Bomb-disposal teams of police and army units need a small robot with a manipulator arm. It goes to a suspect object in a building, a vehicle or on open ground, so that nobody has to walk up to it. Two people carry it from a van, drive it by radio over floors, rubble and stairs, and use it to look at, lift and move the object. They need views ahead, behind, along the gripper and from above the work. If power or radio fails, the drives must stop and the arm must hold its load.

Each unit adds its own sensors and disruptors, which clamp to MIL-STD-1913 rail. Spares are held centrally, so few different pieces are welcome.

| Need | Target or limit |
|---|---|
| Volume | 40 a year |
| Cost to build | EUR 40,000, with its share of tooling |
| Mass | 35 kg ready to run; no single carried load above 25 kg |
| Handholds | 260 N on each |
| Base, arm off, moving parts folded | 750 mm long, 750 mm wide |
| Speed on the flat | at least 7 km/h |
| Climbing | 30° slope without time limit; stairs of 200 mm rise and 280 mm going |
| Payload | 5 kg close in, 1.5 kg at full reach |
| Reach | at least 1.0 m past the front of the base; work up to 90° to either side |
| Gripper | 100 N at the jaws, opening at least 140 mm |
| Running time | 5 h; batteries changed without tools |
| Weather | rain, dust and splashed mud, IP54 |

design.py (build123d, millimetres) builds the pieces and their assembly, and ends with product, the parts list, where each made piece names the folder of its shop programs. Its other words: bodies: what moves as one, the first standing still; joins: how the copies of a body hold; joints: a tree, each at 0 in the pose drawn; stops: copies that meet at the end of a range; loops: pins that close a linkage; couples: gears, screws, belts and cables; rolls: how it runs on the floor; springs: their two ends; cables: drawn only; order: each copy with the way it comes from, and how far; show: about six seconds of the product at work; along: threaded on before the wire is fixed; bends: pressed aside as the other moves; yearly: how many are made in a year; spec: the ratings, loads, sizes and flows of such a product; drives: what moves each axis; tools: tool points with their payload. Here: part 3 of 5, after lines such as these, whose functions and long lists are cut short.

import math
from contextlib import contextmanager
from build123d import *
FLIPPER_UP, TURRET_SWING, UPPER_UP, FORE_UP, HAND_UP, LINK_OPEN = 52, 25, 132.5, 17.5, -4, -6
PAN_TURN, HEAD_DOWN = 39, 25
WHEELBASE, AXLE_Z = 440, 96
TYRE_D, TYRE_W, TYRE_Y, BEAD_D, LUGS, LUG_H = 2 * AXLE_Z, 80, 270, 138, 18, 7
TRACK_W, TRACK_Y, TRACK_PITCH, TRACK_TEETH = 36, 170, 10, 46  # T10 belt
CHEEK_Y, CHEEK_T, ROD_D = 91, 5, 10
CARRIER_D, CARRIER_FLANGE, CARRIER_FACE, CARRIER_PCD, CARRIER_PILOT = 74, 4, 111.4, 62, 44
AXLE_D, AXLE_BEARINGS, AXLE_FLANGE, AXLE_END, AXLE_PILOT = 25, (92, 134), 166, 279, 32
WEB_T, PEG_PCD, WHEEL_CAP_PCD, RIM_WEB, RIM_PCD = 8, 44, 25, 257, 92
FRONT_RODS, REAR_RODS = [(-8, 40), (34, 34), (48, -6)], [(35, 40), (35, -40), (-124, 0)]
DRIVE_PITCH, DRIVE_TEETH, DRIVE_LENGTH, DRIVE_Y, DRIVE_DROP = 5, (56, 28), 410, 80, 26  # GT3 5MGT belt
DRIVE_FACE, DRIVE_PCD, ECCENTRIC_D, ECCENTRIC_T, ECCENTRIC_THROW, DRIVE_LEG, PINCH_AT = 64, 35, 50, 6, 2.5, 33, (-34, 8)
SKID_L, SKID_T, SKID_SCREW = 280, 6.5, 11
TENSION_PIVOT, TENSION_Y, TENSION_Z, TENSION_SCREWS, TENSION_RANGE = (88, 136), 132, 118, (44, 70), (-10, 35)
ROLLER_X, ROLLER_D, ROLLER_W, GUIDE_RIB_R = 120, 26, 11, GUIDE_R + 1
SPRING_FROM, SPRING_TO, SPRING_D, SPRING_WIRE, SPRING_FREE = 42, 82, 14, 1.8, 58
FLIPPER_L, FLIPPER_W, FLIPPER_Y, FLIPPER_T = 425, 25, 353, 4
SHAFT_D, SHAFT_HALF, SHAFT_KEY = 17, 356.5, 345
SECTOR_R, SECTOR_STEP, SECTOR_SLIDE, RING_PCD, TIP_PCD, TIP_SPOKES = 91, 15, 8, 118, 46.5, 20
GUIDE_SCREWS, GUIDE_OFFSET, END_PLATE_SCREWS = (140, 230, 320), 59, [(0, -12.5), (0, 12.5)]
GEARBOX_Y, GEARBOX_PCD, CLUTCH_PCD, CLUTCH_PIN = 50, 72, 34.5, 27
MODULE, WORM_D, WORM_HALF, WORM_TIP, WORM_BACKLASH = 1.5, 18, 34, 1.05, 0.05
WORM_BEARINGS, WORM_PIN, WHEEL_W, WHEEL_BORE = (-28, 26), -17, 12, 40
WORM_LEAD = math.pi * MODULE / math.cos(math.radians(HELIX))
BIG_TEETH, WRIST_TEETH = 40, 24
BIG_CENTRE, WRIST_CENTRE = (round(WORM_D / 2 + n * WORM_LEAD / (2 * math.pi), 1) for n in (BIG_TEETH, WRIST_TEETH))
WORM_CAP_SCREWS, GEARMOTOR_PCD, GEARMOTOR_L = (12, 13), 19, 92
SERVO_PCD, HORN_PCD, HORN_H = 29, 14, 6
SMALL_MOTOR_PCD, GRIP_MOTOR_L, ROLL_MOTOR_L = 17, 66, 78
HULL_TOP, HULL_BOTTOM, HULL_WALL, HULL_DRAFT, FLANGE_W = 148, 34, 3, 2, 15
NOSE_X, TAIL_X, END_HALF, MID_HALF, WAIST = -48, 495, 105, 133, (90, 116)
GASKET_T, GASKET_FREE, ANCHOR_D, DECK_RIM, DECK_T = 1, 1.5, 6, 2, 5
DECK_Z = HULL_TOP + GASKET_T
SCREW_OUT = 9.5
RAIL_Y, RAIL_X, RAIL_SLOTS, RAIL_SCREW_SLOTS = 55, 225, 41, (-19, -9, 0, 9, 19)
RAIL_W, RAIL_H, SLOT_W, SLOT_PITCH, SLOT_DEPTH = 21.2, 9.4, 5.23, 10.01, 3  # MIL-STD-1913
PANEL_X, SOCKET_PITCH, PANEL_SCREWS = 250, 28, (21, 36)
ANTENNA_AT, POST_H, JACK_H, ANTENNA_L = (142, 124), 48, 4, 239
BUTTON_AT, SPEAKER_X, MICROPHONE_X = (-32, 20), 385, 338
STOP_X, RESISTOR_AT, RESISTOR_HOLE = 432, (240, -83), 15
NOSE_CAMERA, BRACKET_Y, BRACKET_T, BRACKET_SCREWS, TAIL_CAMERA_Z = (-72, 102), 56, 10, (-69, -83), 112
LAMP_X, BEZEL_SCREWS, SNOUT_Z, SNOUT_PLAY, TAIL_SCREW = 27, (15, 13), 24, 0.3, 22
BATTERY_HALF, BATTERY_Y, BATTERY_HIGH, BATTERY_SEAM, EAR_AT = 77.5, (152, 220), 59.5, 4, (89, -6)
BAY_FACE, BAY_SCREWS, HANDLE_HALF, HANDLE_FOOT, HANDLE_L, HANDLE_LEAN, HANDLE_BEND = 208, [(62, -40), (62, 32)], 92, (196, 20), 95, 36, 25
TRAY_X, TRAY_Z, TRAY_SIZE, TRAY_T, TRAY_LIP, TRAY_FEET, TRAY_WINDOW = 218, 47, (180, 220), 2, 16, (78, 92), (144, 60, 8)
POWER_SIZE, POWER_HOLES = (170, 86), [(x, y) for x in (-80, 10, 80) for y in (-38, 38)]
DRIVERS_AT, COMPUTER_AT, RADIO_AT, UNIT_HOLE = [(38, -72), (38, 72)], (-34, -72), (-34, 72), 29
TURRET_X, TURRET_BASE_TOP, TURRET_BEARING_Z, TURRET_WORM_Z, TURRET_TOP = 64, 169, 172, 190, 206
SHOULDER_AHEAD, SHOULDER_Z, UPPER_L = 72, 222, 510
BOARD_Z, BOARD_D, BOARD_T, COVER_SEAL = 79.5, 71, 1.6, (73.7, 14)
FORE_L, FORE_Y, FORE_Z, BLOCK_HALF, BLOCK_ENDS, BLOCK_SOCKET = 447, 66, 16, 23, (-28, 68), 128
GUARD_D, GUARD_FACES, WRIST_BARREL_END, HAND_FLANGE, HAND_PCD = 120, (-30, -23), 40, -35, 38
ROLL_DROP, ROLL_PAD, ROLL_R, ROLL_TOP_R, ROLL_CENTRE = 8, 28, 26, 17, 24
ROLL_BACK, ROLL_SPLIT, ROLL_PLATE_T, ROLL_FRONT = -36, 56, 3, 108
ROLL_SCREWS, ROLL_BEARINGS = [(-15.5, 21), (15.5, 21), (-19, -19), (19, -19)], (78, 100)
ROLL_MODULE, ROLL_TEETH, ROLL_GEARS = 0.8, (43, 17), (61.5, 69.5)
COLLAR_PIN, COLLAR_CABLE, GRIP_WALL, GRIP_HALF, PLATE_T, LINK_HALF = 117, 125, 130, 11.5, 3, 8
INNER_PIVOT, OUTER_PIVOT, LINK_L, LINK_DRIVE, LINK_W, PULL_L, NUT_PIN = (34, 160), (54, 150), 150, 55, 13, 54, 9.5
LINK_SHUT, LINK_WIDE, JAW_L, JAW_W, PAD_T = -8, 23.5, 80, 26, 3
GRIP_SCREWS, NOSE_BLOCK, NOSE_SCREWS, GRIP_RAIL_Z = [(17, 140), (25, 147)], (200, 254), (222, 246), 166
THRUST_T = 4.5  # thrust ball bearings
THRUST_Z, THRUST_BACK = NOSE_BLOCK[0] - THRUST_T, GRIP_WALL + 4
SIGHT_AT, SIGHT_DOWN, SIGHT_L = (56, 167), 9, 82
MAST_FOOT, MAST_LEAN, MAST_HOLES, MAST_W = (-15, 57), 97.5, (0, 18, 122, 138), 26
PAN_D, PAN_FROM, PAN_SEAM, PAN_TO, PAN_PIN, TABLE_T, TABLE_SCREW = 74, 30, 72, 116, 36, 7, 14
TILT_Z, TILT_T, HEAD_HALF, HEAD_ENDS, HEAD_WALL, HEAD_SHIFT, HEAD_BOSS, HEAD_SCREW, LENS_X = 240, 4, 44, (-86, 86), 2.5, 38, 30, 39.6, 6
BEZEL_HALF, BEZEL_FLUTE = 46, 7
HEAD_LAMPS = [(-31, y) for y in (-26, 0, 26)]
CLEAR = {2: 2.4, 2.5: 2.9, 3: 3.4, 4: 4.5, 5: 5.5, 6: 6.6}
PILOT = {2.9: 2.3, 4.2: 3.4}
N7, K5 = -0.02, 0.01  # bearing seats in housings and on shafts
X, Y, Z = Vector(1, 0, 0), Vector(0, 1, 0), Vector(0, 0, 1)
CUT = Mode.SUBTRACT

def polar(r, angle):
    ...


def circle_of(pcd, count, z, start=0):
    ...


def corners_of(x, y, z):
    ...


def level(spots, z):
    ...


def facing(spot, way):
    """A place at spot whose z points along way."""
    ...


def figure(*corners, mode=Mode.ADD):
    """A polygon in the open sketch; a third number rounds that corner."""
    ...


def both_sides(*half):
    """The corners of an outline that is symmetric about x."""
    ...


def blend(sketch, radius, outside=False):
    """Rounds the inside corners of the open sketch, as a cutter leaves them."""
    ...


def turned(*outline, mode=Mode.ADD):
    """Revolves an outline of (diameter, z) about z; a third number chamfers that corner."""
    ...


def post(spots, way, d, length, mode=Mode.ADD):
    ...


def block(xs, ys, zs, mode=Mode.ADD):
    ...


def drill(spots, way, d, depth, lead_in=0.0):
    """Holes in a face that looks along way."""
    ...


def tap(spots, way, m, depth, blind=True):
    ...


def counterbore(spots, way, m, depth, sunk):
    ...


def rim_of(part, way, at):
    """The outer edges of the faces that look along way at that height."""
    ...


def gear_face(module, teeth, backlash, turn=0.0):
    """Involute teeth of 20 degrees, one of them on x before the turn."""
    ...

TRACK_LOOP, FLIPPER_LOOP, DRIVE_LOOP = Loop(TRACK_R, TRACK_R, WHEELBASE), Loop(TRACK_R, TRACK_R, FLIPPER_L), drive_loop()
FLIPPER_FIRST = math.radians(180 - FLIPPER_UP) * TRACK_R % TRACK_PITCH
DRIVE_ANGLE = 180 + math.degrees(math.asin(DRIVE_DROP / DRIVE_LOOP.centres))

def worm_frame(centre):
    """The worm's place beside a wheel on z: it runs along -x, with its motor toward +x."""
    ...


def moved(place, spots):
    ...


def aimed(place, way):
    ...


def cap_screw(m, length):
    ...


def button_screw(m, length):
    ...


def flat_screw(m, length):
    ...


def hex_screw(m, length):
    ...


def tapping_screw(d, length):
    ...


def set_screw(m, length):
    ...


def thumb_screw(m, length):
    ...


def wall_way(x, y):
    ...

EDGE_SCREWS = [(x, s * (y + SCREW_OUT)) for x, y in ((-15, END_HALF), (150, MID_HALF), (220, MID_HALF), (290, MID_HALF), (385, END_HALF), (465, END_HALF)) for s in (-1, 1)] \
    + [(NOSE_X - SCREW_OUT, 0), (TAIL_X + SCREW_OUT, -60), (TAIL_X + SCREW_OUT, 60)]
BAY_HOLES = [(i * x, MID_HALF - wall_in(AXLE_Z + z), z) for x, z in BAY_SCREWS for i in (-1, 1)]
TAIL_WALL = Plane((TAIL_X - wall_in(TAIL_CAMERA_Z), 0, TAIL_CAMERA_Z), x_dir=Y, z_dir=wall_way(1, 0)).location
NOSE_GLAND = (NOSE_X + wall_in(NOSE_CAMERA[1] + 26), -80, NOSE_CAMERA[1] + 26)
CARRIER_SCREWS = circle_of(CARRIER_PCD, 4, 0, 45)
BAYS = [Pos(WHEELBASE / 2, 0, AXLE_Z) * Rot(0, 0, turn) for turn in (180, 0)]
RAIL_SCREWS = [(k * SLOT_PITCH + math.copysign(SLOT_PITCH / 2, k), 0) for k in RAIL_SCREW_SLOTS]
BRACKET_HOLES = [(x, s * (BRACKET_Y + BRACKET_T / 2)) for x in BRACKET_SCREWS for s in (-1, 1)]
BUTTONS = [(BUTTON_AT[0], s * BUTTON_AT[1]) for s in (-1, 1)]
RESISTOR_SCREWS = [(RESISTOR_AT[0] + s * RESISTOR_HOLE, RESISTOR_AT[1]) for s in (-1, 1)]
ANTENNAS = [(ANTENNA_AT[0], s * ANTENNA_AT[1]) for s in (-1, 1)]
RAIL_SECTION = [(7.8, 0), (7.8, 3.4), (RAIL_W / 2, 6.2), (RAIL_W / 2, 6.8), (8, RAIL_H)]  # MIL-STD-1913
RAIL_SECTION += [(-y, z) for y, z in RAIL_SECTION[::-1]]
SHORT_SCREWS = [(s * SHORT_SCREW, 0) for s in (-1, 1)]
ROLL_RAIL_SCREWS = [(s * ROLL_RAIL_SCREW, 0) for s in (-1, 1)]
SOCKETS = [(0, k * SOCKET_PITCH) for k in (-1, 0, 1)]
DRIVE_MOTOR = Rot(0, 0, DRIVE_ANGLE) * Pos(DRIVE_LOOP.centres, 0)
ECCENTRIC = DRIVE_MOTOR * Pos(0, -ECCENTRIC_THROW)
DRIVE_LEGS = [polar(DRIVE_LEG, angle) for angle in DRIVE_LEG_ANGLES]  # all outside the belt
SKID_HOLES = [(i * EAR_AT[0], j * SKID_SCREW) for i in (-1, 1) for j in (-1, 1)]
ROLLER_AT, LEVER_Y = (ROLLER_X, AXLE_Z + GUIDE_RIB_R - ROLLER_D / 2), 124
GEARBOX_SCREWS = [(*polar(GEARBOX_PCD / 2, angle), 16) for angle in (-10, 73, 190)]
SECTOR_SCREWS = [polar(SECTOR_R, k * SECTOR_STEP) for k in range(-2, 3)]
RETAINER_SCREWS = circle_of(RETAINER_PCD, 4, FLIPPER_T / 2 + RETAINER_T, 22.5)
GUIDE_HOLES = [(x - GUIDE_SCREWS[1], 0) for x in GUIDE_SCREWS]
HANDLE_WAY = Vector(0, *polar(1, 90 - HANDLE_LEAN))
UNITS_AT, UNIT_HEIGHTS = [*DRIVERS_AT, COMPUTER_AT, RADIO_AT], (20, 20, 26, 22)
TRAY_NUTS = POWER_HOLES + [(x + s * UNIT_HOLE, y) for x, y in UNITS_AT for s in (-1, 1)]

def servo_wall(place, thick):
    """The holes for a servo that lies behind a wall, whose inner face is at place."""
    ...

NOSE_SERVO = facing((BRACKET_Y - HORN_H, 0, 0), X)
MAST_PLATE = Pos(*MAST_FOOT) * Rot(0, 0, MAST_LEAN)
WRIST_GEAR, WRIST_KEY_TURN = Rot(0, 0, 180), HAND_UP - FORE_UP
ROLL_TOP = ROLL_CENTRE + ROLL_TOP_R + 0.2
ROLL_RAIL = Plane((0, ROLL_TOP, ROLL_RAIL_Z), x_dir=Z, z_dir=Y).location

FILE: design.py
def roll_outline(z, length, crest=False):
    """The pear of the roll housing, with a flat toward the wrist and a rib for the lower screw away from it."""
    lean = math.degrees(math.asin((ROLL_R - ROLL_TOP_R) / ROLL_CENTRE))
    (x0, y0), (x1, y1) = polar(ROLL_R, lean), polar(ROLL_TOP_R, lean)
    with BuildSketch(Plane.XY.offset(z)) as plan:
        Circle(ROLL_R)
        with Locations((0, ROLL_CENTRE)):
            Circle(ROLL_TOP_R)
        figure((x0, y0), (x1, y1 + ROLL_CENTRE), (-x1, y1 + ROLL_CENTRE), (-x0, y0))
        figure((0, -23.5), (-ROLL_PAD, -23.5, 8), (-ROLL_PAD, 28, 4), (0, 38))
        if crest:  # the seat of the rail
            x, y = polar(ROLL_TOP_R - 0.02, 40)
            figure((x, ROLL_CENTRE + y), (8, ROLL_TOP), (-8, ROLL_TOP), (-x, ROLL_CENTRE + y))
        with Locations(ROLL_SCREWS[3]):
            Circle(4.5)
        blend(plan, 6)
    extrude(plan.sketch, amount=length)


ROLL_PAD_PLACE = facing((-ROLL_PAD, ROLL_DROP, 0), -X)


def make_roll_housing():
    with BuildPart() as housing:
        roll_outline(ROLL_BACK, ROLL_SPLIT - ROLL_BACK, True)
        with BuildSketch(Plane.XY.offset(ROLL_BACK)) as room:
            Circle(ROLL_R - 2.5)
            with Locations((0, ROLL_CENTRE)):
                Circle(13)
            figure((-21, -20), (-30, -20), (-30, 20), (-21, 20), mode=CUT)
            blend(room, 6, outside=True)
        extrude(amount=ROLL_SPLIT - ROLL_BACK, mode=CUT)
        tap(level(ROLL_SCREWS, ROLL_BACK), -Z, 3, 7)
        tap(level(ROLL_SCREWS, ROLL_SPLIT), Z, 3, 10)
        tap(moved(ROLL_RAIL, level(ROLL_RAIL_SCREWS, 0)), Y, 2.5, 5, blind=False)
        drill([ROLL_PAD_PLACE.position], -X, 16, 22, 0.4)
        tap(moved(ROLL_PAD_PLACE, circle_of(HAND_PCD, 4, 0, 45)), -X, 4, 8)
    return housing.part


def make_roll_cap():
    with BuildPart() as cap:
        roll_outline(0, 5)
        chamfer(rim_of(cap.part, -Z, 0), 1.5)
        drill([(0, 0, 5)], Z, 42, 3)
        drill(level(ROLL_SCREWS, 5), Z, CLEAR[3], 5)
    return cap.part


SMALL_MOTOR_SCREWS = circle_of(SMALL_MOTOR_PCD, 3, 0, 90)


def small_motor_wall(x, y, z, thick, pilot=None):
    drill([(x, y, z)], -Z, 10, pilot or thick)
    drill(moved(Pos(x, y, z), SMALL_MOTOR_SCREWS), -Z, CLEAR[2], thick)


def make_roll_plate():
    with BuildPart() as plate:
        roll_outline(0, ROLL_PLATE_T)
        small_motor_wall(0, ROLL_CENTRE, 0, ROLL_PLATE_T)
        drill([(0, 0, 0)], -Z, 22, ROLL_PLATE_T)
        drill(level(ROLL_SCREWS, 0), -Z, CLEAR[3], ROLL_PLATE_T)
    return plate.part


def make_roll_nose():
    back, (first, second) = ROLL_SPLIT + ROLL_PLATE_T, ROLL_BEARINGS
    with BuildPart() as nose:
        roll_outline(back, ROLL_FRONT - back)
        chamfer(rim_of(nose.part, Z, ROLL_FRONT), 0.8)
        drill([(0, 0, back)], -Z, 43.5, first - 1 - back)
        drill([(0, 0, first - 1)], -Z, 42 + N7, 8, 0.5)
        drill([(0, 0, ROLL_FRONT)], Z, 42 + N7, ROLL_FRONT - second, 0.5)
        drill([(0, 0, back)], -Z, 39.5, ROLL_FRONT - back)
        drill([(0, ROLL_CENTRE, back)], -Z, 22, first - 1 - back)
        drill([(0, ROLL_CENTRE + 7, back)], -Z, 13, 45)
        counterbore(level(ROLL_SCREWS, ROLL_FRONT), Z, 3, ROLL_FRONT - back, ROLL_FRONT - back - 19)
    return nose.part


def make_roll_tube():
    back, front = ROLL_GEARS
    with BuildPart() as tube:
        extrude(Pos(0, 0, back) * gear_face(ROLL_MODULE, ROLL_TEETH[0], 0.06), amount=front - back)
        turned((0, front), (32, front), (32, ROLL_BEARINGS[0]), (30 + K5, ROLL_BEARINGS[0]), (30 + K5, GRIP_WALL - 0.3, 0.6), (0, GRIP_WALL - 0.3))
        drill([(0, 0, back)], -Z, 25, GRIP_WALL - back)
        drill([(0, 15.5, COLLAR_CABLE)], Y, 5.5, 5)
        for way in (X, -X):
            tap([way * 15.5 + Z * COLLAR_PIN], way, 3, 5, blind=False)
    return tube.part

def make_roll_pinion():
    back, front = ROLL_GEARS
    with BuildPart() as pinion:
        extrude(Pos(0, 0, back) * gear_face(ROLL_MODULE, ROLL_TEETH[1], 0.06), amount=front - back)
        turned((0, front), (11, front), (11, front + 6.5, 0.4), (0, front + 6.5))
        drill([(0, 0, back)], -Z, 4, 15, 0.3)
        tap([(5.5, 0, front + 3.3)], X, 3, 5, blind=False)
    return pinion.part


def small_motor(length):
    with BuildPart() as motor:
        turned((4.2, 1.5), (9.95, 1.5), (9.95, 0), (22, 0, 0.3), (22, -length, 0.6), (0, -length), (0, -3), (4.2, -3))
        drill(SMALL_MOTOR_SCREWS, Z, 2, 5)
    return motor.part


def make_small_motor_shaft():
    with BuildPart() as shaft:
        turned((0, -2.8), (3.98, -2.8), (3.98, 19.5, 0.3), (0, 19.5))
        block((1.5, 2), (-2, 2), (6, 19.5), CUT)
    return shaft.part


GRIP_HOLES = [(s * x, z) for x, z in GRIP_SCREWS for s in (-1, 1)]


def make_grip_body():
    seat = ROLL_BEARINGS[1] + 7
    with BuildPart() as body:
        turned((0, seat), (33.5, seat), (33.5, seat + 2), (40, seat + 2, 1), (40, GRIP_WALL + 4), (0, GRIP_WALL + 4))
        block((-30, 30), (-GRIP_HALF, GRIP_HALF), (GRIP_WALL, 152))
        with BuildSketch(Plane.XY.offset(GRIP_WALL)) as wall:
            Circle(20)
            Rectangle(60, 2 * GRIP_HALF)
            blend(wall, 6.2)
        extrude(amount=4)
        block((-12, 12), (-20, 20), (GRIP_WALL + 4, 152), CUT)
        drill([(0, 0, seat)], -Z, 30.05, GRIP_WALL - seat, 0.4)
        small_motor_wall(0, 0, GRIP_WALL, 4, 1.7)
        drill([(0, 0, GRIP_WALL)], -Z, 6.5, 4)
        drill([(0, 20, COLLAR_CABLE)], Y, 5.5, 6)
        for way in (X, -X):  # tapped through collar and roll tube together, here one by one
            tap([way * 20 + Z * COLLAR_PIN], way, 3, 6, blind=False)
        for way in (Y, -Y):
            tap([(x, way.Y * GRIP_HALF, z) for x, z in GRIP_HOLES], way, 3, 7)
    return body.part


def make_grip_plate():
    """Drawn flat: x along the hand, y across it."""
    (ix, iz), (ox, oz) = INNER_PIVOT, OUTER_PIVOT
    with BuildPart() as plate:
        with BuildSketch():
            figure(*both_sides((GRIP_WALL + 4.5, ox - 12, 6), (oz - 4, ox + 9, 6), (oz + 9, ox + 6, 6), (iz + 18, ix - 2, 20), (200, 14, 20), (NOSE_BLOCK[1] + 3, 11, 7)))
        extrude(amount=PLATE_T)
        drill([(z, s * x, PLATE_T) for x, z in (INNER_PIVOT, OUTER_PIVOT) for s in (-1, 1)], Z, 5, PLATE_T)
        drill([(z, x, PLATE_T) for x, z in GRIP_HOLES] + [(z, 0, PLATE_T) for z in NOSE_SCREWS], Z, CLEAR[3], PLATE_T)
        tap([(GRIP_RAIL_Z + x, 0, PLATE_T) for x, _ in SHORT_SCREWS], Z, 2.5, PLATE_T, blind=False)
    return plate.part


def make_thrust_block():
    back, front = NOSE_BLOCK
    with BuildPart() as part:
        block((-6, 6), (-GRIP_HALF, GRIP_HALF), (back, front))
        drill([(0, 0, back)], -Z, 6.1, 12, 0.2)
        tap([(0, GRIP_HALF, z) for z in NOSE_SCREWS], Y, 3, 2 * GRIP_HALF, blind=False)
    return part.part


SCREW_FROM, SCREW_SET = THRUST_BACK + THRUST_T, GRIP_WALL + 15


def make_lead_screw():  # M8 x 1
    """It stands between two thrust bearings: the front one takes the grip, the rear one the opening."""
    back = NOSE_BLOCK[0]
    with BuildPart() as screw:
        turned((4, THRUST_BACK + 0.5), (6, THRUST_BACK + 0.5, 0.3), (6, SCREW_FROM), (11, SCREW_FROM, 0.4), (11, 152, 0.4), (6.7, 152), (6.7, 154), (8, 154), (8, THRUST_Z, 0.3), (6, THRUST_Z), (6, back + 7, 0.3), (0, back + 7), (0, 151), (4, 151))
        tap([(5.5, 0, SCREW_SET)], X, 3, 5, blind=False)
    return screw.part


def make_grip_nut():
    with BuildPart() as nut:
        with BuildSketch(Plane.XZ):
            RectangleRounded(2 * NUT_PIN + 10, 12, 3)
        extrude(amount=4.6, both=True)
        block((-4.2, 4.2), (0.15 - GRIP_HALF, GRIP_HALF - 0.15), (-6, 6))
        drill([(0, 0, 6)], Z, 8, 12)
        drill([(s * NUT_PIN, 4.6, 0) for s in (-1, 1)], Y, 4.05, 9.2)
    return nut.part


def link(holes, width):
    with BuildPart() as part:
        length = holes[-1][0]
        with BuildSketch():
            with Locations((length / 2, 0)):
                SlotCenterToCenter(length, width)
        extrude(amount=PLATE_T)
        for x, d in holes:
            drill([(x, 0, PLATE_T)], Z, d, PLATE_T)
    return part.part


def make_inner_link():
    return link([(0, 6), (LINK_DRIVE, 5), (LINK_L, 5)], LINK_W)


def make_outer_link():
    return link([(0, 6), (LINK_L, 5)], LINK_W)


def make_pull_link():
    return link([(0, 3.98), (PULL_L, 5)], 10)


def make_pivot_spacer():
    face, end = LINK_HALF + PLATE_T + 0.3, GRIP_HALF + PLATE_T + 0.5
    half = [(4.95, end, 0.4), (4.95, face), (6.03, face, 0.2), (6.03, LINK_HALF), (9, LINK_HALF, 0.3)]
    with BuildPart() as spacer:
        turned((0, end), *half, *((c[0], -c[1], *c[2:]) for c in half[::-1]), (0, -end))
    return spacer.part


def make_link_pin():
    length = 2 * (LINK_HALF + PLATE_T)
    with BuildPart() as pin:
        turned((0, 1.6), (8, 1.6, 0.6), (8, 0), (4.95, 0), (4.95, -length, 0.3), (0, -length))
        tap([(0, 0, -length)], -Z, 3, 7)
    return pin.part


JAW_SHUT = INNER_PIVOT[0] + LINK_L * math.sin(math.radians(LINK_SHUT))
JAW_HEEL = (OUTER_PIVOT[1] - INNER_PIVOT[1], OUTER_PIVOT[0] - INNER_PIVOT[0])


def make_jaw():
    """About its inner pin: x along the hand, y away from the other jaw."""
    face, (hx, hy) = PAD_T - JAW_SHUT, JAW_HEEL
    with BuildPart() as jaw:
        with BuildSketch():
            figure((-8, face + 2, 5), (12, face + 2), (12, hy - 2, 4), (hx - 1, hy + 9, 6), (hx - 9, hy, 6))
        extrude(amount=LINK_HALF - 0.2, both=True)
        with BuildSketch():
            figure((10, face + 2), (JAW_L - 6, face + 2), (JAW_L - 6, face + 4), (10, hy - 6))
        extrude(amount=2.5, both=True)
        block((10, JAW_L), (face, face + 4), (-JAW_W / 2, JAW_W / 2))
        drill([(0, 0, LINK_HALF), (hx, hy, LINK_HALF)], Z, 5, 2 * LINK_HALF)
    return jaw.part


def make_jaw_pad():
    with BuildPart() as pad:
        with BuildSketch():
            RectangleRounded(JAW_L - 12, JAW_W - 1, 2)
        extrude(amount=PAD_T)
    return pad.part


def make_sight_barrel():
    half = SIGHT_L / 2
    with BuildPart() as barrel:
        turned((36, -half, 0.4), (52, -half, 1), (52, 9 - half), (41, 9 - half), (41, half - 9), (48, half - 5), (48, half, 0.8), (42, half), (30, half - 6), (21, half - 6), (21, half - 8), (24.2, half - 8), (24.2, half - 18), (36, half - 18))
        tap(circle_of(44, 3, -half, 90), -Z, 3, 5)
    return barrel.part


def make_sight_cap():
    with BuildPart() as cap:
        turned((0, 2), (35.95, 2, 0.4), (35.95, 0), (52, 0), (52, -3, 1), (0, -3))
        drill(circle_of(44, 3, -3, 90), -Z, CLEAR[3], 3)
        tap([(0, 0, -3)], -Z, 8, 5, blind=False)
    return cap.part


SIGHT_RAIL = GRIP_HALF + PLATE_T + RAIL_H
SIGHT = Pos(0, *SIGHT_AT) * Rot(SIGHT_DOWN, 0, 0)
SIGHT_BOLT = (16, SIGHT_RAIL - 1, GRIP_RAIL_Z + SLOT_PITCH / 2)


def make_sight_mount():
    with BuildPart() as mount:
        with BuildSketch(Plane.XY.offset(GRIP_RAIL_Z - 16)):
            figure((-16, SIGHT_RAIL - 7.5), (16, SIGHT_RAIL - 7.5), (16, SIGHT_RAIL + 5, 3), (11, SIGHT_RAIL + 8), (14, SIGHT_AT[0] - 8), (-14, SIGHT_AT[0] - 8), (-11, SIGHT_RAIL + 8), (-16, SIGHT_RAIL + 5, 3))
            figure(*((y + math.copysign(0.15, y), z + SIGHT_RAIL - RAIL_H) for y, z in RAIL_SECTION), mode=CUT)  # MIL-STD-1913
        extrude(amount=32)
        drill(moved(SIGHT, [(0, 0, 30)]), aimed(SIGHT, Z), 41.2, 60)
        drill([SIGHT_BOLT], X, CLEAR[3], 24)
        drill([SIGHT_BOLT], X, PILOT[2.9], 32)
    return mount.part


# Mast

def make_mast_plate():
    with BuildPart() as plate:
        with BuildSketch():
            with Locations((MAST_HOLES[-1] / 2, 0)):
                SlotCenterToCenter(MAST_HOLES[-1], MAST_W)
            for k, x in enumerate(range(40, 101, 15)):
                figure(*((x + dx, (-1) ** k * dy, 1.5) for dx, dy in ((-11, -8), (11, -8), (0, 9))), mode=CUT)
        extrude(amount=PLATE_T)
        drill([(x, 0, PLATE_T) for x in MAST_HOLES], Z, CLEAR[4], PLATE_T)
    return plate.part


MAST_TOP_HOLES = [(0, 0), polar(MAST_HOLES[2] - MAST_HOLES[3], MAST_LEAN + FORE_UP)]
PAN_PINS = circle_of(PAN_D, 4, PAN_PIN, 0)


def make_mast_base():
    """z up and x forward, about the top screws of the mast plates."""
    with BuildPart() as base:
        block((-14, 18), (-BLOCK_HALF, BLOCK_HALF), (-24, 17))
        turned((0, 15), (56, 15), (PAN_D, PAN_FROM - 3), (PAN_D, PAN_FROM), (PAN_D - 3.3, PAN_FROM), (PAN_D - 3.3, PAN_FROM + 12, 0.8), (54, PAN_FROM + 12), (54, PAN_FROM - 4), (40, 19), (0, 19))
        block((-9, 13), (-10, 10), (-19, 20), CUT)
        drill([(2, 0, -24)], -Z, 10, 6)
        for way in (Y, -Y):
            drill([(x, way.Y * BLOCK_HALF, z) for x, z in MAST_TOP_HOLES], way, PILOT[4.2], 14)
        for pin in PAN_PINS:
            drill([pin], (pin[0], pin[1], 0), PILOT[2.9], 11)
    return base.part


def make_pan_housing():
    with BuildPart() as housing:
        turned((PAN_D - 3, PAN_FROM, 0.4), (PAN_D, PAN_FROM), (PAN_D, PAN_SEAM), (PAN_D - 0.8, PAN_SEAM), (PAN_D - 0.8, PAN_SEAM + 1.5), (PAN_D, PAN_SEAM + 1.5), (PAN_D, PAN_TO, 0.8), (0, PAN_TO), (0, PAN_TO - 2.5), (PAN_D - 3, PAN_TO - 2.5))
        servo_wall(Pos(0, 0, PAN_TO - 2.5), 2.5)
        for pin in PAN_PINS:
            drill([pin], (pin[0], pin[1], 0), CLEAR[3], 3)
    return housing.part


TABLE_Z = PAN_TO - 2.5 + HORN_H
TABLE_SCREWS = [(x, s * TABLE_SCREW) for x, s in ((-22, -1), (-22, 1), (18, 0))]


def make_pan_table():
    with BuildPart() as table:
        turned((7, 0), (68, 0), (68, -2.8), (PAN_D, -2.8, 0.4), (PAN_D, TABLE_T - 2, 1), (7, TABLE_T - 2))
        counterbore(circle_of(HORN_PCD, 3, TABLE_T - 2), Z, 2.5, TABLE_T, 2.8)
        tap(level(TABLE_SCREWS, TABLE_T - 2), Z, 4, TABLE_T - 2, blind=False)
    return table.part


TILT_FOOT = TABLE_Z + TABLE_T - 2
TILT_FACE, TILT_HIGH = HEAD_SHIFT - HEAD_HALF - HEAD_BOSS + HEAD_WALL - HORN_H, TILT_Z - TILT_FOOT
TILT_HORN = facing((TILT_FACE, 0, TILT_HIGH), -X)


def make_tilt_arm():
    outside = TILT_FACE - TILT_T
    with BuildPart() as arm:
        with BuildSketch(Plane.XZ):
            figure((26, 0), (outside, 0, 2 * TILT_T + 1), (outside, TILT_HIGH + 20), (TILT_FACE, TILT_HIGH + 20), (TILT_FACE, TILT_T, TILT_T + 1), (26, TILT_T))
        extrude(amount=20, both=True)
        with BuildSketch(Plane.YZ):
            with Locations((0, TILT_HIGH)):
                Circle(20)
                Rectangle(50, TILT_HIGH + 1, align=(Align.CENTER, Align.MAX))
        extrude(amount=60, both=True, mode=Mode.INTERSECT)
        drill(level(TABLE_SCREWS, TILT_T), Z, CLEAR[4], TILT_T)
        drill([(0, 0, TILT_T)], Z, 7, TILT_T)
        drill([TILT_HORN.position], X, 7, TILT_T)
        drill(moved(TILT_HORN, circle_of(HORN_PCD, 3, 0)), X, CLEAR[2.5], TILT_T)
    return arm.part


HEAD_SERVO = facing((HEAD_WALL - HEAD_HALF - HEAD_BOSS, 0, 0), -X)
HEAD_SCREWS = [(i * HEAD_SCREW / 3, j * HEAD_SCREW / 3) for i in (-3, -1, 1, 3) for j in (-3, -1, 1, 3) if 3 in (abs(i), abs(j))]


def make_head_box():
    back, front = HEAD_ENDS
    with BuildPart() as box:
        with BuildSketch(Plane.XY.offset(back)):
            RectangleRounded(2 * HEAD_HALF, 2 * HEAD_HALF, 5)
        extrude(amount=front - back)
        chamfer(rim_of(box.part, -Z, -back), 1.5)
        with BuildSketch(Plane.XY.offset(back + HEAD_WALL)):
            RectangleRounded(2 * (HEAD_HALF - HEAD_WALL), 2 * (HEAD_HALF - HEAD_WALL), 2.5)
        extrude(amount=front - back, mode=CUT)
        post([(-HEAD_HALF, 0, 0)], -X, 42, HEAD_BOSS)
        drill([(HEAD_WALL - HEAD_HALF, 0, 0)], X, 37, HEAD_BOSS, 0.5)
        post(level(HEAD_SCREWS, front), -Z, 7.5, 12)
        drill(level(HEAD_SCREWS, front), Z, PILOT[2.9], 10)
        servo_wall(HEAD_SERVO, HEAD_WALL)
    return box.part


LENS_SCREWS = [(LENS_X + i * 17, j * 30) for i in (-1, 1) for j in (-1, 1)]


def make_head_bezel():
    with BuildPart() as bezel:
        with BuildSketch():
            RectangleRounded(2 * BEZEL_HALF, 2 * BEZEL_HALF, 6)
            for turn in range(0, 360, 90):  # flutes between the screws
                with Locations(*(Rot(0, 0, turn) * Pos(HEAD_HALF + BEZEL_FLUTE, k * HEAD_SCREW / 1.5) for k in (-1, 0, 1))):
                    Circle(BEZEL_FLUTE, mode=CUT)
        extrude(amount=5)
        drill([(LENS_X, 0, 5)], Z, 46, 5, 2)
        drill([(LENS_X, 0, 0)], -Z, 50.2, 2.4)
        drill(level(HEAD_LAMPS, 5), Z, 15, 5, 0.5)
        drill(level(HEAD_LAMPS, 0), -Z, 18.2, 4)
        drill(level(HEAD_SCREWS + LENS_SCREWS, 5), Z, CLEAR[3], 5)
    return bezel.part


def make_zoom_camera():
    with BuildPart() as camera:
        block((-22, 22), (-34, 34), (-5, 0))
        block((-22, 22), (-23, 23), (-64, -5))
        drill([(0, 0, 0)], Z, 36, 2)
        drill([(x - LENS_X, y, 0) for x, y in LENS_SCREWS], Z, 3, 5)
    return camera.part


# Where each copy goes, on which body, and in which order

PLACES, BODIES, JOINS, JOINTS, COUPLES, DRIVES, LOOPS, ORDER = {}, {"base": []}, [], [], [], [], [], []
SPRINGS, STOPS, BENDS, WHEELS, SPOTS, OPEN_STEPS = [], [], [], [], {}, [ORDER]
# Screws are A2-70, alloy screws 12.9. All that go into metal are set with threadlocker, which also seals the deck's tapped holes.
# Caps, covers and flanges without a seal of their own are bedded in flange sealant
SCREWS = {"Cap screw": ("ISO4762 M", cap_screw), "Button screw": ("ISO7380 M", button_screw), "Flat screw": ("ISO10642 M", flat_screw),
          "Alloy cap screw": ("ISO4762 M", cap_screw), "Alloy button screw": ("ISO7380 M", button_screw), "Hex screw": ("ISO4017 M", hex_screw),
          "Set screw": ("ISO4026 M", set_screw), "Tapping screw": ("TAPPING ", tapping_screw), "Thumb screw": ("knurled thumb screw DIN 464 M", thumb_screw)}
BEARINGS = {"6800": (10, 19, 5), "7001": (12, 28, 8), "6804": (20, 32, 7), "6805": (25, 37, 7), "6806": (30, 42, 7), "6808": (40, 52, 7), "6711": (55, 68, 7), "RA5008": (50, 66, 8)}
HERE = Location()


def listed(vector):
    return [round(v, 9) for v in vector]  # coarser axes would keep the gripper's linkage from closing


@contextmanager
def group(name):
    """What is put inside is built aside first."""
    OPEN_STEPS.append([])
    yield "@" + name
    steps = OPEN_STEPS.pop()
    OPEN_STEPS[-1].append({"group": name, "steps": steps})


class Station:
    """A frame on one body. Places, spots and ways are given in that frame."""

    def __init__(self, frame, body):
        self.frame, self.body = frame, body

    def on(self, body=None, place=HERE):
        return Station(self.frame * place, body or self.body)

    def spot(self, *point):
        return listed((self.frame * Pos(*point)).position)

    def way(self, way):
        return listed(aimed(self.frame, way))

    def copy(self, name, place=HERE):
        PLACES.setdefault(name, []).append(self.frame * place)
        label = f"{name}-{len(PLACES[name])}"
        BODIES.setdefault(self.body, []).append(label)
        return label

    def fit(self, labels, way=Z, travel=40, path=None, lead=None, in_place=None):
        step = {"put": labels}
        if in_place:
            step["in_place"] = in_place
        elif path:
            step["path"] = [self.way(move) for move in path]
        elif OPEN_STEPS[-1]:
            step.update({"from": self.way(way), "travel": travel})
        if lead:
            step.update({"lead": round(lead, 3), "at": self.spot(0, 0, 0)})
        OPEN_STEPS[-1].append(step)

    def put(self, name, place=HERE, way=Z, travel=40, join=None, **how):
        label = self.copy(name, place)
        self.fit([label], way, travel, **how)
        if join:
            JOINS.append([label, *join])
        return label

    def each(self, name, spots, way, travel=20, join=None, then=None):
        labels = [self.copy(name, facing(p, way)) for p in spots]
        self.fit(labels, way, travel, then and [way * travel, then])
        JOINS.extend([label, *join] for label in labels if join)
        return labels

    def screws(self, kind, m, length, spots, way, then=None, deep=1):
        return self.each(f"{kind} screw {'' if kind == 'Tapping' else 'M'}{m}x{length}", spots, way, length + deep, then=then)

    def sealed_screws(self, kind, m, length, spots, way):
        """Screws that pass into a closed room, each on a bonded seal."""
        self.each(f"Bonded seal M{m}", spots, way, 5)
        return self.screws(kind, m, length, [Vector(p) + way for p in spots], way)

    def unit(self, names, body, place=HERE, turn=0, way=Z, travel=40, **how):
        """The fixed and the turning part of a bought unit."""
        labels = [self.copy(names[0], place), self.on(body).copy(names[1], place * Rot(0, 0, turn))]
        self.fit(labels, way, travel, **how)
        return labels

    def bearing(self, size, z, body, way, travel=30):
        """The outer ring is on this body, the inner ring on that one."""
        return self.unit([f"Bearing {size} outer ring", f"Bearing {size} inner ring"], body, Pos(0, 0, z), 0, way, travel)

    def joint(self, name, moves, travel=None, kind="hinge", axis=Z, **more):
        JOINTS.append({"name": name, "type": kind, "on": self.body, "moves": moves, "at": self.spot(0, 0, 0), "axis": self.way(axis), **({"range": travel} if travel else {}), **more})


def seat(bearings, housing, shaft):
    JOINS.extend([ring, host, "press"] for pair in bearings for ring, host in zip(pair, (housing, shaft)))


def drive(joint, by, rated, peak, speed, brake=False):
    DRIVES.append({"joint": joint, "by": by, "rated": rated, "peak": peak, "speed": speed, "brake": brake})


def lay_gearmotor(at, name, piece="Gearmotor"):
    """The motor of a worm, and the bearing at the foot of the worm's bore."""
    motor = at.unit([piece, piece + " shaft"], name + " worm", Pos(0, 0, -WORM_HALF), 0, -Z, 70)
    at.screws("Button", 3, 8, circle_of(GEARMOTOR_PCD, 4, 4 - WORM_HALF, 45), Z, deep=2 * WORM_HALF)
    SPOTS[name + " motor"] = at.on(place=Pos(0, 0, -WORM_HALF - GEARMOTOR_L))
    return motor, at.bearing("7001", WORM_BEARINGS[0], name + " worm", Z, 70)


def lay_worm(at, housing, name, bearing, side):
    """The worm is screwed in past its wheel. Its two angular contact bearings face each other, and the cap closes their play."""
    body = name + " worm"
    worm = at.on(body).put("Worm", travel=70, lead=WORM_LEAD)
    seat([bearing, at.bearing("7001", WORM_BEARINGS[1], body, Z)], housing, worm)
    at.put("Worm cap", Pos(0, 0, WORM_HALF), Z, 15)
    at.screws("Button", 3, 8, corners_of(*WORM_CAP_SCREWS, WORM_HALF + 3), Z)
    at.on(body).each("Worm pin", [(7, 0, WORM_PIN)], -X, 30, (worm, "press"))
    at.screws("Set", 4, 4, [(-side, 0, WORM_PIN)], -X)
    at.joint(body, body)
    return worm


def corner(x, side):
    return Station(Plane((x, 0, AXLE_Z), x_dir=X, z_dir=Y * side).location, "base")


SIDES = ((-1, "left"), (1, "right"))
BASE = Station(HERE, "base")


def lay_wedge(x, side, place):
    corner(x, side).put("Wall wedge", Rot(0, 0, 90 + 90 * side) * place, travel=10)


def lay_cages():
    front, rear = corner(0, -1), corner(WHEELBASE, -1)
    gear = front.on(place=Pos(0, 0, -GEARBOX_Y))
    clutch = gear.on("flippers", Rot(0, 0, 180 - FLIPPER_UP))
    with group("front cage") as built:
        box = gear.put("Flipper gearbox")
        across = gear.on(place=worm_frame(BIG_CENTRE))
        motor, foot = lay_gearmotor(across, "flipper", "Flipper motor")
        first = gear.bearing("6805", -18, "flippers", Z, 45)
        with group("clutch") as inner:
            hub = clutch.put("Clutch hub")
            wheel = gear.on("flippers").put("Flipper wheel", travel=45)
            clutch.put("Clutch plate", Pos(0, 0, 6), travel=35)
            clutch.screws("Alloy button", 3, 8, circle_of(CLUTCH_PCD, 6, 8), Z)
        gear.fit([inner], Z, 45)
        worm = lay_worm(across, box, "flipper", foot, 20)
        second = gear.bearing("6805", 11, "flippers", Z)
        cover = gear.put("Gearbox cover", travel=30)
        gear.screws("Button", 3, 8, level(GEARBOX_SCREWS, 19), Z)
        seat([first], box, hub)
        seat([second], cover, hub)
        clutch.put("Flipper encoder ring", Pos(0, 0, 20.3), Z, 20, (hub, "glue"))
        gear.put("Flipper encoder reader", Pos(0, 0, 20), Z, 20, (cover, "glue"))
        SPOTS["flipper encoder"] = gear
        front.each("Tie rod", level(FRONT_RODS[:2], 0), Z, 170)
        gear.screws("Set", 4, 4, [(x, y + 9, 0) for x, y in FRONT_RODS[:2]], Y)
        front.put("Front cheek", Pos(0, 0, CHEEK_Y))
        front.put("Tie rod", Pos(*FRONT_RODS[2]), X)
        front.put("Front cheek", Pos(0, 0, -CHEEK_Y - CHEEK_T), -Z)
        for way in (Z, -Z):
            front.screws("Hex", 4, 12, level(FRONT_RODS, way.Z * (CHEEK_Y + CHEEK_T)), way)
        for side, _ in SIDES:
            lay_wedge(0, side, Pos(0, 0, CHEEK_Y + CHEEK_T))
    BASE.fit([built], Z, 130)
    front.joint("flippers", "flippers", [-180, 180])
    COUPLES.append({"follows": "flipper worm", "drive": "flippers", "ratio": BIG_TEETH, "between": [worm, wheel]})
    drive("flippers", motor, 60, 85, 30, True)  # rated: 4.5 N m through 40 to 1 at a third; peak: the clutch's
    with group("rear cage") as built:
        for side, hand in SIDES:
            at, name = corner(WHEELBASE, side), hand + " motor"
            motor_at, clamp, turn = at.on(place=DRIVE_MOTOR), at.on(place=ECCENTRIC), DRIVE_LOOP.turns(DRIVE_PITCH, 0)[1]
            with group(name) as half:
                eccentric = clamp.put("Motor eccentric")
                motor = motor_at.unit(["Drive motor", "Drive motor shaft"], name, Pos(0, 0, DRIVE_FACE), turn, -Z)
                motor_at.screws("Cap", 4, 8, circle_of(DRIVE_PCD, 4, DRIVE_FACE + 2, 45), Z)
                clamp.put("Motor bracket", join=(eccentric, "clamp"))
                (x, width), z, up = PINCH_AT, DRIVE_FACE + ECCENTRIC_T - 4, Y * side  # its head looks up, under the deck
                clamp.screws("Cap", 4, 22, [(x, side * width, z)], up)
                clamp.each("Nut M4", [(x, -side * width, z)], -up, 8)
                pulley = motor_at.on(name, Rot(0, 0, turn))
                SPOTS[name + " pulley"] = pulley.put("Motor pulley", Pos(0, 0, DRIVE_Y))
                pulley.screws("Set", 4, 6, [(0, 11, DRIVE_Y)], Y)
                SPOTS[name + " belt"] = at.put("Drive belt", Pos(0, 0, DRIVE_Y) * Rot(0, 0, DRIVE_ANGLE), in_place="wound")  # endless, laid round the motor's pulley before the cheek shuts it in
                at.put("Rear cheek", Pos(0, 0, CHEEK_Y))
                clamp.screws("Button", 4, 12, level(DRIVE_LEGS, CHEEK_Y + CHEEK_T), Z)
            at.fit([half], Z, 170)
            if side < 0:
                rear.each("Tie rod", level(REAR_RODS, 0), -Z, 20)
            at.screws("Button", 4, 12, level(REAR_RODS, CHEEK_Y + CHEEK_T), Z)
            lay_wedge(WHEELBASE, side, Pos(0, 0, CHEEK_Y + CHEEK_T))
            motor_at.joint(name, name, axis=Z * -side)
            drive(hand + " rear wheel", motor, 8, 16, 1326, True)
            SPOTS[name] = motor_at.on(place=Pos(0, 0, DRIVE_FACE - 122))
    BASE.fit([built], Z, 130)
    return hub


def lay_axles(hub):
    for side, hand in SIDES:
        for x, end in ((0, "front"), (WHEELBASE, "rear")):
            at, name = corner(x, side), f"{hand} {end} wheel"
            axle_at, up = at.on(name), Y * -side * 130
            lay_wedge(x, side, Pos(0, 0, CARRIER_FACE - CARRIER_FLANGE) * Rot(180, 0, 0))
            with group(name + " carrier") as built:
                carrier = at.put("Bearing carrier")
                bearings = [at.bearing("6805", z, name, way) for z, way in zip(AXLE_BEARINGS, (-Z, Z))]
                at.put("Axle seal", Pos(0, 0, AXLE_BEARINGS[1] + 8), Z, 15, (carrier, "press"))
            at.fit([built], Z, 30)
            at.sealed_screws("Cap", 5, 22, level(CARRIER_SCREWS, CARRIER_FACE), Z)  # they clamp the hull's wall between flange and cheek
            shaft = axle_at.put(f"{end.capitalize()} axle", travel=95)
            seat(bearings, carrier, shaft)
            at.joint(name, name, axis=Z * -side)
            if end == "front":
                axle_at.put("Circlip 25", Pos(0, 0, AXLE_BEARINGS[0] - 1.2), path=[-Z * 8, X * 13, up])
                axle_at.put("Shaft bush", Pos(0, 0, AXLE_BEARINGS[0] - 4), join=(shaft, "press"), path=[-Z * 16, X * 13, up])
                axle_at.put("Shaft bush", Pos(0, 0, AXLE_END - 17), Z, 20, (shaft, "press"))
                continue
            axle_at.put("Axle plug", Pos(0, 0, AXLE_END - 7), Z, 12, (shaft, "glue"))
            axle_at.put("Key 5x16", Plane((0, AXLE_D / 2 - 2.8, DRIVE_Y), x_dir=Z, z_dir=Y).location, path=[Y * 6, -Z * 30, up])
            pulley = axle_at.put("Axle pulley", Pos(0, 0, DRIVE_Y), path=[-Z * 28, -X * 18, up])  # into the belt, with the eccentric slack
            axle_at.put("Circlip 25", Pos(0, 0, DRIVE_Y - 10.2), path=[-Z * 8, up])
            COUPLES.append({"follows": hand + " motor", "drive": name, "between": [SPOTS[hand + " motor pulley"], pulley], "belt": SPOTS[hand + " motor belt"]})
    at = corner(0, -1).on("flippers", Rot(0, 0, 180 - FLIPPER_UP))
    at.put("Flipper shaft", travel=2 * SHAFT_HALF)
    pin = at.copy("Clutch pin", facing((-12, 0, CLUTCH_PIN - GEARBOX_Y), X))
    BASE.fit([pin], path=[aimed(at.frame, X) * 25, -Y * 15, -X * 10, Z * 100])
    JOINS.append([pin, hub, "press"])


def lay_electronics():
    tray = BASE.on(place=Pos(TRAY_X, 0, TRAY_Z))
    floor = HULL_BOTTOM - TRAY_Z
    tray.each("Rubber buffer", corners_of(*TRAY_FEET, floor + HULL_WALL), Z, 120)
    tray.sealed_screws("Button", 4, 8, corners_of(*TRAY_FEET, floor), -Z)
    with group("electronics") as built:
        sheet = tray.put("Tray")
        tray.each("Clinch nut", level(TRAY_NUTS, 0), -Z, 5, (sheet, "press"))
        tray.each("Standoff M3x8", level(POWER_HOLES, TRAY_T), Z)
        tray.put("Power board", Pos(0, 0, TRAY_T + 8))
        tray.screws("Button", 3, 6, level(POWER_HOLES, TRAY_T + 8 + BOARD_T), Z)
        for name, (x, y) in zip(("Traction driver", "Traction driver", "Computer", "Radio"), UNITS_AT):
            tray.put(name, Pos(x, y, TRAY_T))
            tray.screws("Button", 3, 6, [(x + s * UNIT_HOLE, y, TRAY_T + 2) for s in (-1, 1)], Z)
    tray.fit([built], Z, 120)
    tray.screws("Button", 4, 6, corners_of(*TRAY_FEET, TRAY_T), Z)
    SPOTS["tray"] = tray


def lay_snout(at, housing):
    at.put("Hull camera", Pos(0, 0, SNOUT_Z - 22 - SNOUT_PLAY), Z, 30, (housing, "glue"))
    with group(housing + " bezel") as built:
        bezel = at.put("Camera bezel", Pos(0, 0, SNOUT_Z), join=(housing, "glue"))  # sealant
        at.put("Camera window", Pos(0, 0, SNOUT_Z - 2), -Z, 10, (bezel, "glue"))
        for s in (-1, 1):
            at.put("Lamp", Pos(s * LAMP_X, 0, SNOUT_Z - 4), -Z, 10, (bezel, "glue"))
    at.fit([built], Z, 10)
    at.screws("Tapping", 2.9, 9.5, corners_of(*BEZEL_SCREWS, SNOUT_Z + 3), Z)


def lay_servo(at, body, turn=0, **how):
    """A servo behind a wall 2.5 thick, whose inner face is at the station."""
    servo = at.unit(["Servo case", "Servo output"], body, HERE, turn, **how)
    at.screws("Cap", 2.5, 6, circle_of(SERVO_PCD, 3, 2.5), Z)
    return servo


def lay_hull_fittings(tub):
    tail = BASE.on(place=TAIL_WALL)
    with group("tail camera") as built:
        lay_snout(tail, tail.put("Tail camera housing", join=(tub, "glue")))  # sealant
    tail.fit([built], Z, 30)
    tail.screws("Tapping", 4.2, 16, [(s * TAIL_SCREW, 0, -HULL_WALL) for s in (-1, 1)], -Z, Y * 80)
    BASE.each("Gland", [NOSE_GLAND], wall_way(-1, 0))
    BASE.each("Gland nut", [Vector(NOSE_GLAND) - wall_way(-1, 0) * HULL_WALL], -wall_way(-1, 0), then=Z * 60)
    for (_, hand), place in zip(SIDES, BAYS):
        at = BASE.on(place=place)
        with group(hand + " bay") as built:
            bay = SPOTS[hand + " bay"] = at.put("Battery bay", join=(tub, "glue"))  # sealant
            at.each("Insert M4", [(s * EAR_AT[0], BAY_FACE, EAR_AT[1]) for s in (-1, 1)], Y, 12, (bay, "press"))  # knurled inserts are all melted in
            at.put("Battery socket", facing((0, BATTERY_Y[0] - 12, 0), Y), Y, 75, (bay, "glue"))
            under = -BATTERY_HIGH - 3.5
            at.put("Track skid", facing((0, TRACK_Y, under), -Z), -Z, 15)
            at.screws("Tapping", 2.9, 9.5, [(x, TRACK_Y + y, under - SKID_T + 3.5) for x, y in SKID_HOLES], -Z)
        at.fit([built], Y, 40)
        at.screws("Tapping", 4.2, 16, [Vector(p) - wall_way(0, 1) * HULL_WALL for p in BAY_HOLES], -wall_way(0, 1))

def lay_deck():
    deck = BASE.on(place=Pos(0, 0, DECK_Z))
    BASE.put("Deck gasket", Pos(0, 0, HULL_TOP - (GASKET_FREE - GASKET_T) / 2))
    with group("deck") as built:
        cover = deck.put("Deck cover")
        for side, _ in SIDES:
            deck.put("Deck rail", Pos(RAIL_X, side * RAIL_Y, DECK_T))
            deck.screws("Cap", 4, 8, [(RAIL_X + x, side * RAIL_Y, DECK_T + RAIL_H - 6) for x, _ in RAIL_SCREWS], Z)
        panel = deck.on(place=Pos(PANEL_X, 0, DECK_T))
        panel.put("Connector panel", join=(cover, "glue"))  # sealant
        panel.screws("Button", 3, 6, corners_of(*PANEL_SCREWS, 2), Z)
        panel.each("Socket", level(SOCKETS, 2), Z)
        panel.each("Panel nut", level(SOCKETS, 0), -Z)
        panel.each("Socket cap", level(SOCKETS[:2], 2), Z)
        deck.put("Pilot lamp", Pos(*BUTTONS[0], DECK_RIM))
        for spot, name in (((STOP_X, 0, DECK_T), "Stop"), ((*BUTTONS[1], DECK_RIM), "Power")):
            deck.unit([name + " switch", name + " button"], "base", Pos(*spot))
        deck.each("Panel nut", [*level(BUTTONS, 0), (STOP_X, 0, DECK_T - 1.5)], -Z, 25)
        deck.each("Brake resistor", [(*RESISTOR_AT, 0)], -Z)
        deck.screws("Button", 4, 6, level(RESISTOR_SCREWS, -2), -Z)
        deck.each("Antenna post", level(ANTENNAS, DECK_T), Z)
        deck.each("Gland nut", level(ANTENNAS, 0), -Z)
        deck.each("Antenna jack", level(ANTENNAS, DECK_T + POST_H), Z)
        deck.each("Antenna", level(ANTENNAS, DECK_T + POST_H + JACK_H), Z)
        deck.each("Loudspeaker", [(SPEAKER_X, 0, DECK_T - 1.5)], -Z, 20, (cover, "glue"))
        deck.each("Microphone", [(MICROPHONE_X, 0, DECK_T - 1.5)], -Z, 20, (cover, "glue"))
    deck.fit([built])
    deck.screws("Button", 4, 8, level(EDGE_SCREWS, DECK_RIM), Z)
    side_view = BASE.on(place=Plane((NOSE_CAMERA[0], 0, NOSE_CAMERA[1]), x_dir=X, z_dir=-Y).location)
    camera = Station(Plane((NOSE_CAMERA[0], 0, NOSE_CAMERA[1]), x_dir=Y, z_dir=-X).location, "nose camera")
    with group("nose camera") as built:
        housing = camera.put("Nose camera housing")
        horn = camera.on(place=NOSE_SERVO)
        servo = lay_servo(horn, "base", way=-Z, travel=115)
        camera.put("Trunnion", facing((HORN_H - BRACKET_Y - 2.5, 0, 0), -X), -X, 15, (housing, "glue"))
        lay_snout(camera, housing)
        side_view.put("Left nose bracket", Pos(0, 0, BRACKET_Y), Z, 15)
        side_view.put("Right nose bracket", Pos(0, 0, -BRACKET_Y - BRACKET_T), -Z, 15)
        horn.on("base").screws("Cap", 2.5, 8, circle_of(HORN_PCD, 3, HORN_H + BRACKET_T - 6), Z)
    BASE.fit([built], -X, 60)
    deck.screws("Button", 4, 10, level(BRACKET_HOLES, DECK_RIM), Z)
    side_view.joint("nose tilt", "nose camera", [-60, 60])
    drive("nose tilt", servo, 1.5, 3, 90)
    SPOTS["nose camera"], SPOTS["tail camera"] = camera, BASE.on(place=TAIL_WALL)
    for side, hand in SIDES:
        name, (x, z) = hand + " tensioner", TENSION_PIVOT
        with group(name) as built:
            bracket = BASE.put(f"{hand.capitalize()} tension bracket")
            BASE.each("Insert M4", [(a, side * (END_HALF + SCREW_OUT), HULL_TOP - HULL_WALL) for a in TENSION_SCREWS], Z, 12, (bracket, "press"))
            BASE.each("Insert M5", [(x, side * (LEVER_Y - 0.3), z)], Y * side, 12, (bracket, "press"))
            BASE.each("Insert M6", [(38, side * TENSION_Y, TENSION_Z)], X, 12, (bracket, "press"))
            BASE.each("Spring adjuster", [(SPRING_FROM, side * TENSION_Y, TENSION_Z)], X, 18)
            spring, = BASE.each("Tension spring", [(SPRING_FROM, side * TENSION_Y, TENSION_Z)], X, 8)
            lever = BASE.on(name).put(f"{hand.capitalize()} tension lever", way=X, travel=20)
            BASE.each("Shoulder screw", [(x, side * (LEVER_Y - 0.3), z)], Y * side, 65)
            roller, wheel = BASE.on(name, facing((ROLLER_X, side * (TRACK_Y - ROLLER_W / 2), ROLLER_AT[1]), Y * side)), hand + " roller"
            roller.put("Insert M6", travel=12, join=(lever, "press"))
            _, SPOTS[wheel] = roller.unit(["Roller hub", "Roller tyre"], wheel, travel=15)
            roller.screws("Cap", 6, 20, [(0, 0, ROLLER_W)], Z)
        BASE.fit([built], Y * side, 50)
        deck.screws("Button", 4, 12, [(a, side * (END_HALF + SCREW_OUT), DECK_RIM) for a in TENSION_SCREWS], Z)
        BASE.on(place=Pos(x, side * 150, z)).joint(name, name, list(TENSION_RANGE), axis=-Y)
        roller.joint(wheel, wheel)
        STOPS.append({"joint": name, "at": TENSION_RANGE[1], "between": [lever, bracket]})
        SPRINGS.append({"copy": spring, "from": ["base", [SPRING_FROM, side * TENSION_Y, TENSION_Z]], "to": [name, [SPRING_TO, side * TENSION_Y, TENSION_Z]]})


def lay_running_gear():
    for side, hand in SIDES:
        axles = [corner(x, side).on(f"{hand} {end} wheel") for x, end in ((0, "front"), (WHEELBASE, "rear"))]
        with group(hand + " track") as built:  # the endless track is laid round both pulleys, and goes on with them while the rear cage stands forward
            pulleys = [at.put("Track pulley", Pos(0, 0, TRACK_Y)) for at in axles]
            track = corner(0, -1).put("Track", Pos(0, 0, -side * TRACK_Y), in_place="wound")
        axles[0].fit([built], Z, 135)
        for at in axles:
            at.screws("Cap", 5, 16, circle_of(PEG_PCD, 4, AXLE_FLANGE + WEB_T), Z)
        COUPLES.append({"follows": hand + " front wheel", "drive": hand + " rear wheel", "between": pulleys, "belt": track})
        BENDS.append([track, SPOTS[hand + " roller"]])
        for x, end in ((0, "front"), (WHEELBASE, "rear")):
            name = f"{hand} {end} wheel"
            at = corner(x, side).on(name)
            with group(name) as built:
                rim = at.put("Rim")
                WHEELS.append([name, corner(x, 1).on(name).put("Tyre", Pos(0, 0, side * TYRE_Y), Z * side, 90, (rim, "glue"))])
            at.fit([built], Z, 195)
            if end == "front":
                at.put("Shaft O ring", Pos(0, 0, AXLE_END - 1), travel=85)
            at.put("Wheel cap", Pos(0, 0, AXLE_END + 0.2), travel=85)
            at.screws("Cap", 3, 10, circle_of(WHEEL_CAP_PCD, 4, AXLE_END + 3.2, 45), Z)
        at.screws("Tapping", 4.2, 9.5, circle_of(RIM_PCD, 8, RIM_WEB), Z)
        wheel = corner(0, side).on(hand + " front wheel", Pos(0, 0, FLIPPER_Y))
        wheel.put("Flipper drum", travel=105)
        wheel.screws("Tapping", 4.2, 13, circle_of(RIM_PCD, 8, RIM_WEB - FLIPPER_Y + 4), Z)
        hub_pulley = wheel.put("Flipper pulley")
        wheel.screws("Tapping", 2.9, 32, circle_of(RING_PCD, 8, FLIPPER_W / 2 - 3), Z)
        at, name = wheel.on("flippers", Rot(0, 0, side * (FLIPPER_UP - 180))), hand + " tip pulley"
        at.put("Key 5x18", Plane((SHAFT_D / 2 - 3, 0, SHAFT_KEY - FLIPPER_Y), x_dir=Z, z_dir=X).location, X, 8)
        with group(hand + " flipper") as built:
            plate, tip = at.put("Flipper plate"), at.on(place=Pos(FLIPPER_L, 0))
            bearing = tip.bearing("6711", -3.5, name, Z)
            for turn in (0, 180):
                retainer = tip.on(place=Rot(turn, 0, 0))
                retainer.put("Bearing retainer", travel=10)
                retainer.screws("Flat", 3, 6, RETAINER_SCREWS, Z)
            halves = tip.on(name, Rot(0, 0, -side * FLIPPER_LOOP.turns(TRACK_PITCH, FLIPPER_FIRST)[1]))
            outer = halves.put("Outer tip pulley", travel=15)
            halves.put("Inner tip pulley", Rot(180, 0, 0), -Z, 15)
            halves.screws("Tapping", 2.9, 22, circle_of(TIP_PCD, 6, FLIPPER_W / 2), Z)
            seat([bearing], plate, outer)
            for turn in (0, 180):
                guide = at.on(place=Pos(GUIDE_SCREWS[1], 0, FLIPPER_T / 2) * Rot(0, 0, turn) * Pos(0, GUIDE_OFFSET))
                guide.put("Flipper guide", travel=15)
                guide.screws("Button", 4, 12, level(GUIDE_HOLES, 8), Z)
            at.put("Flipper hub")
            at.screws("Button", 4, 16, level(SECTOR_SCREWS, 14), Z)
            at.put("End plate", Pos(0, 0, SHAFT_HALF - FLIPPER_Y), travel=20)
            at.screws("Button", 4, 8, level(END_PLATE_SCREWS, SHAFT_HALF - FLIPPER_Y + 2), Z)
        at.fit([built], Z, 45)
        at.screws("Thumb", 6, 12, [(0, 0, SHAFT_HALF - FLIPPER_Y + 2)], Z)
        belt = corner(0, -1).on("flippers").put("Flipper belt", Pos(0, 0, -side * FLIPPER_Y) * Rot(0, 0, 180 - FLIPPER_UP), in_place="wound")  # endless, slipped on while the plate is slid in along the hub's slots
        tip.joint(name, name, axis=Z * -side)
        COUPLES.append({"follows": name, "drive": hand + " front wheel", "between": [outer, hub_pulley], "belt": belt})


def lay_batteries():
    for (_, hand), place in zip(SIDES, BAYS):
        at = BASE.on(place=place)
        at.put("Handle", Plane((0, *HANDLE_FOOT), x_dir=X, z_dir=X.cross(HANDLE_WAY)).location, HANDLE_WAY, 50, (SPOTS[hand + " bay"], "glue"))
        with group(hand + " battery") as built:
            case = at.put("Battery case")
            at.put("Battery plug", facing((0, BATTERY_Y[0], 0), Y), -Y, 12, (case, "glue"))
            at.put("Cell block", travel=80, join=(case, "glue"))
            at.put("Battery lid", travel=50, join=(case, "glue"))
        at.fit([built], Y, 80)
        at.screws("Thumb", 4, 12, [(s * EAR_AT[0], BAY_FACE + 6, EAR_AT[1]) for s in (-1, 1)], Y)


TURRET_BASE = BASE.on(place=Pos(TURRET_X, 0))
TURRET = TURRET_BASE.on("turret", Rot(0, 0, TURRET_SWING))
SHOULDER = TURRET.on(place=Plane((-SHOULDER_AHEAD, 0, SHOULDER_Z), x_dir=-X, z_dir=Y).location)
UPPER = SHOULDER.on("upper arm", Rot(0, 0, UPPER_UP))
UPPER_END = UPPER.on(place=Pos(UPPER_L, 0) * Rot(0, 0, 180))
FORE = UPPER.on("forearm", Pos(UPPER_L, 0) * Rot(0, 0, FORE_UP - UPPER_UP))
WRIST = FORE.on(place=Pos(FORE_L, FORE_Y - WRIST_CENTRE, FORE_Z))
WRIST_OUT = WRIST.on("hand", Rot(0, 0, WRIST_KEY_TURN))
HAND = WRIST_OUT.on(place=Plane((0, -ROLL_DROP, HAND_FLANGE - ROLL_PAD), x_dir=-Z, z_dir=X).location)
GRIPPER = HAND.on("gripper")
MAST = FORE.on(place=MAST_PLATE * Pos(MAST_HOLES[-1], 0, FORE_Z) * Rot(0, 0, -MAST_LEAN - FORE_UP) * Plane((0, 0, 0), x_dir=X, z_dir=Y).location)
PAN_ANGLE = 180 - PAN_TURN - TURRET_SWING
PAN = MAST.on("mast table", Rot(0, 0, PAN_ANGLE))
HEAD = PAN.on("mast head", Plane((HEAD_SHIFT, 0, TILT_Z), x_dir=X, z_dir=-Y).location * Rot(HEAD_DOWN, 0, 0))
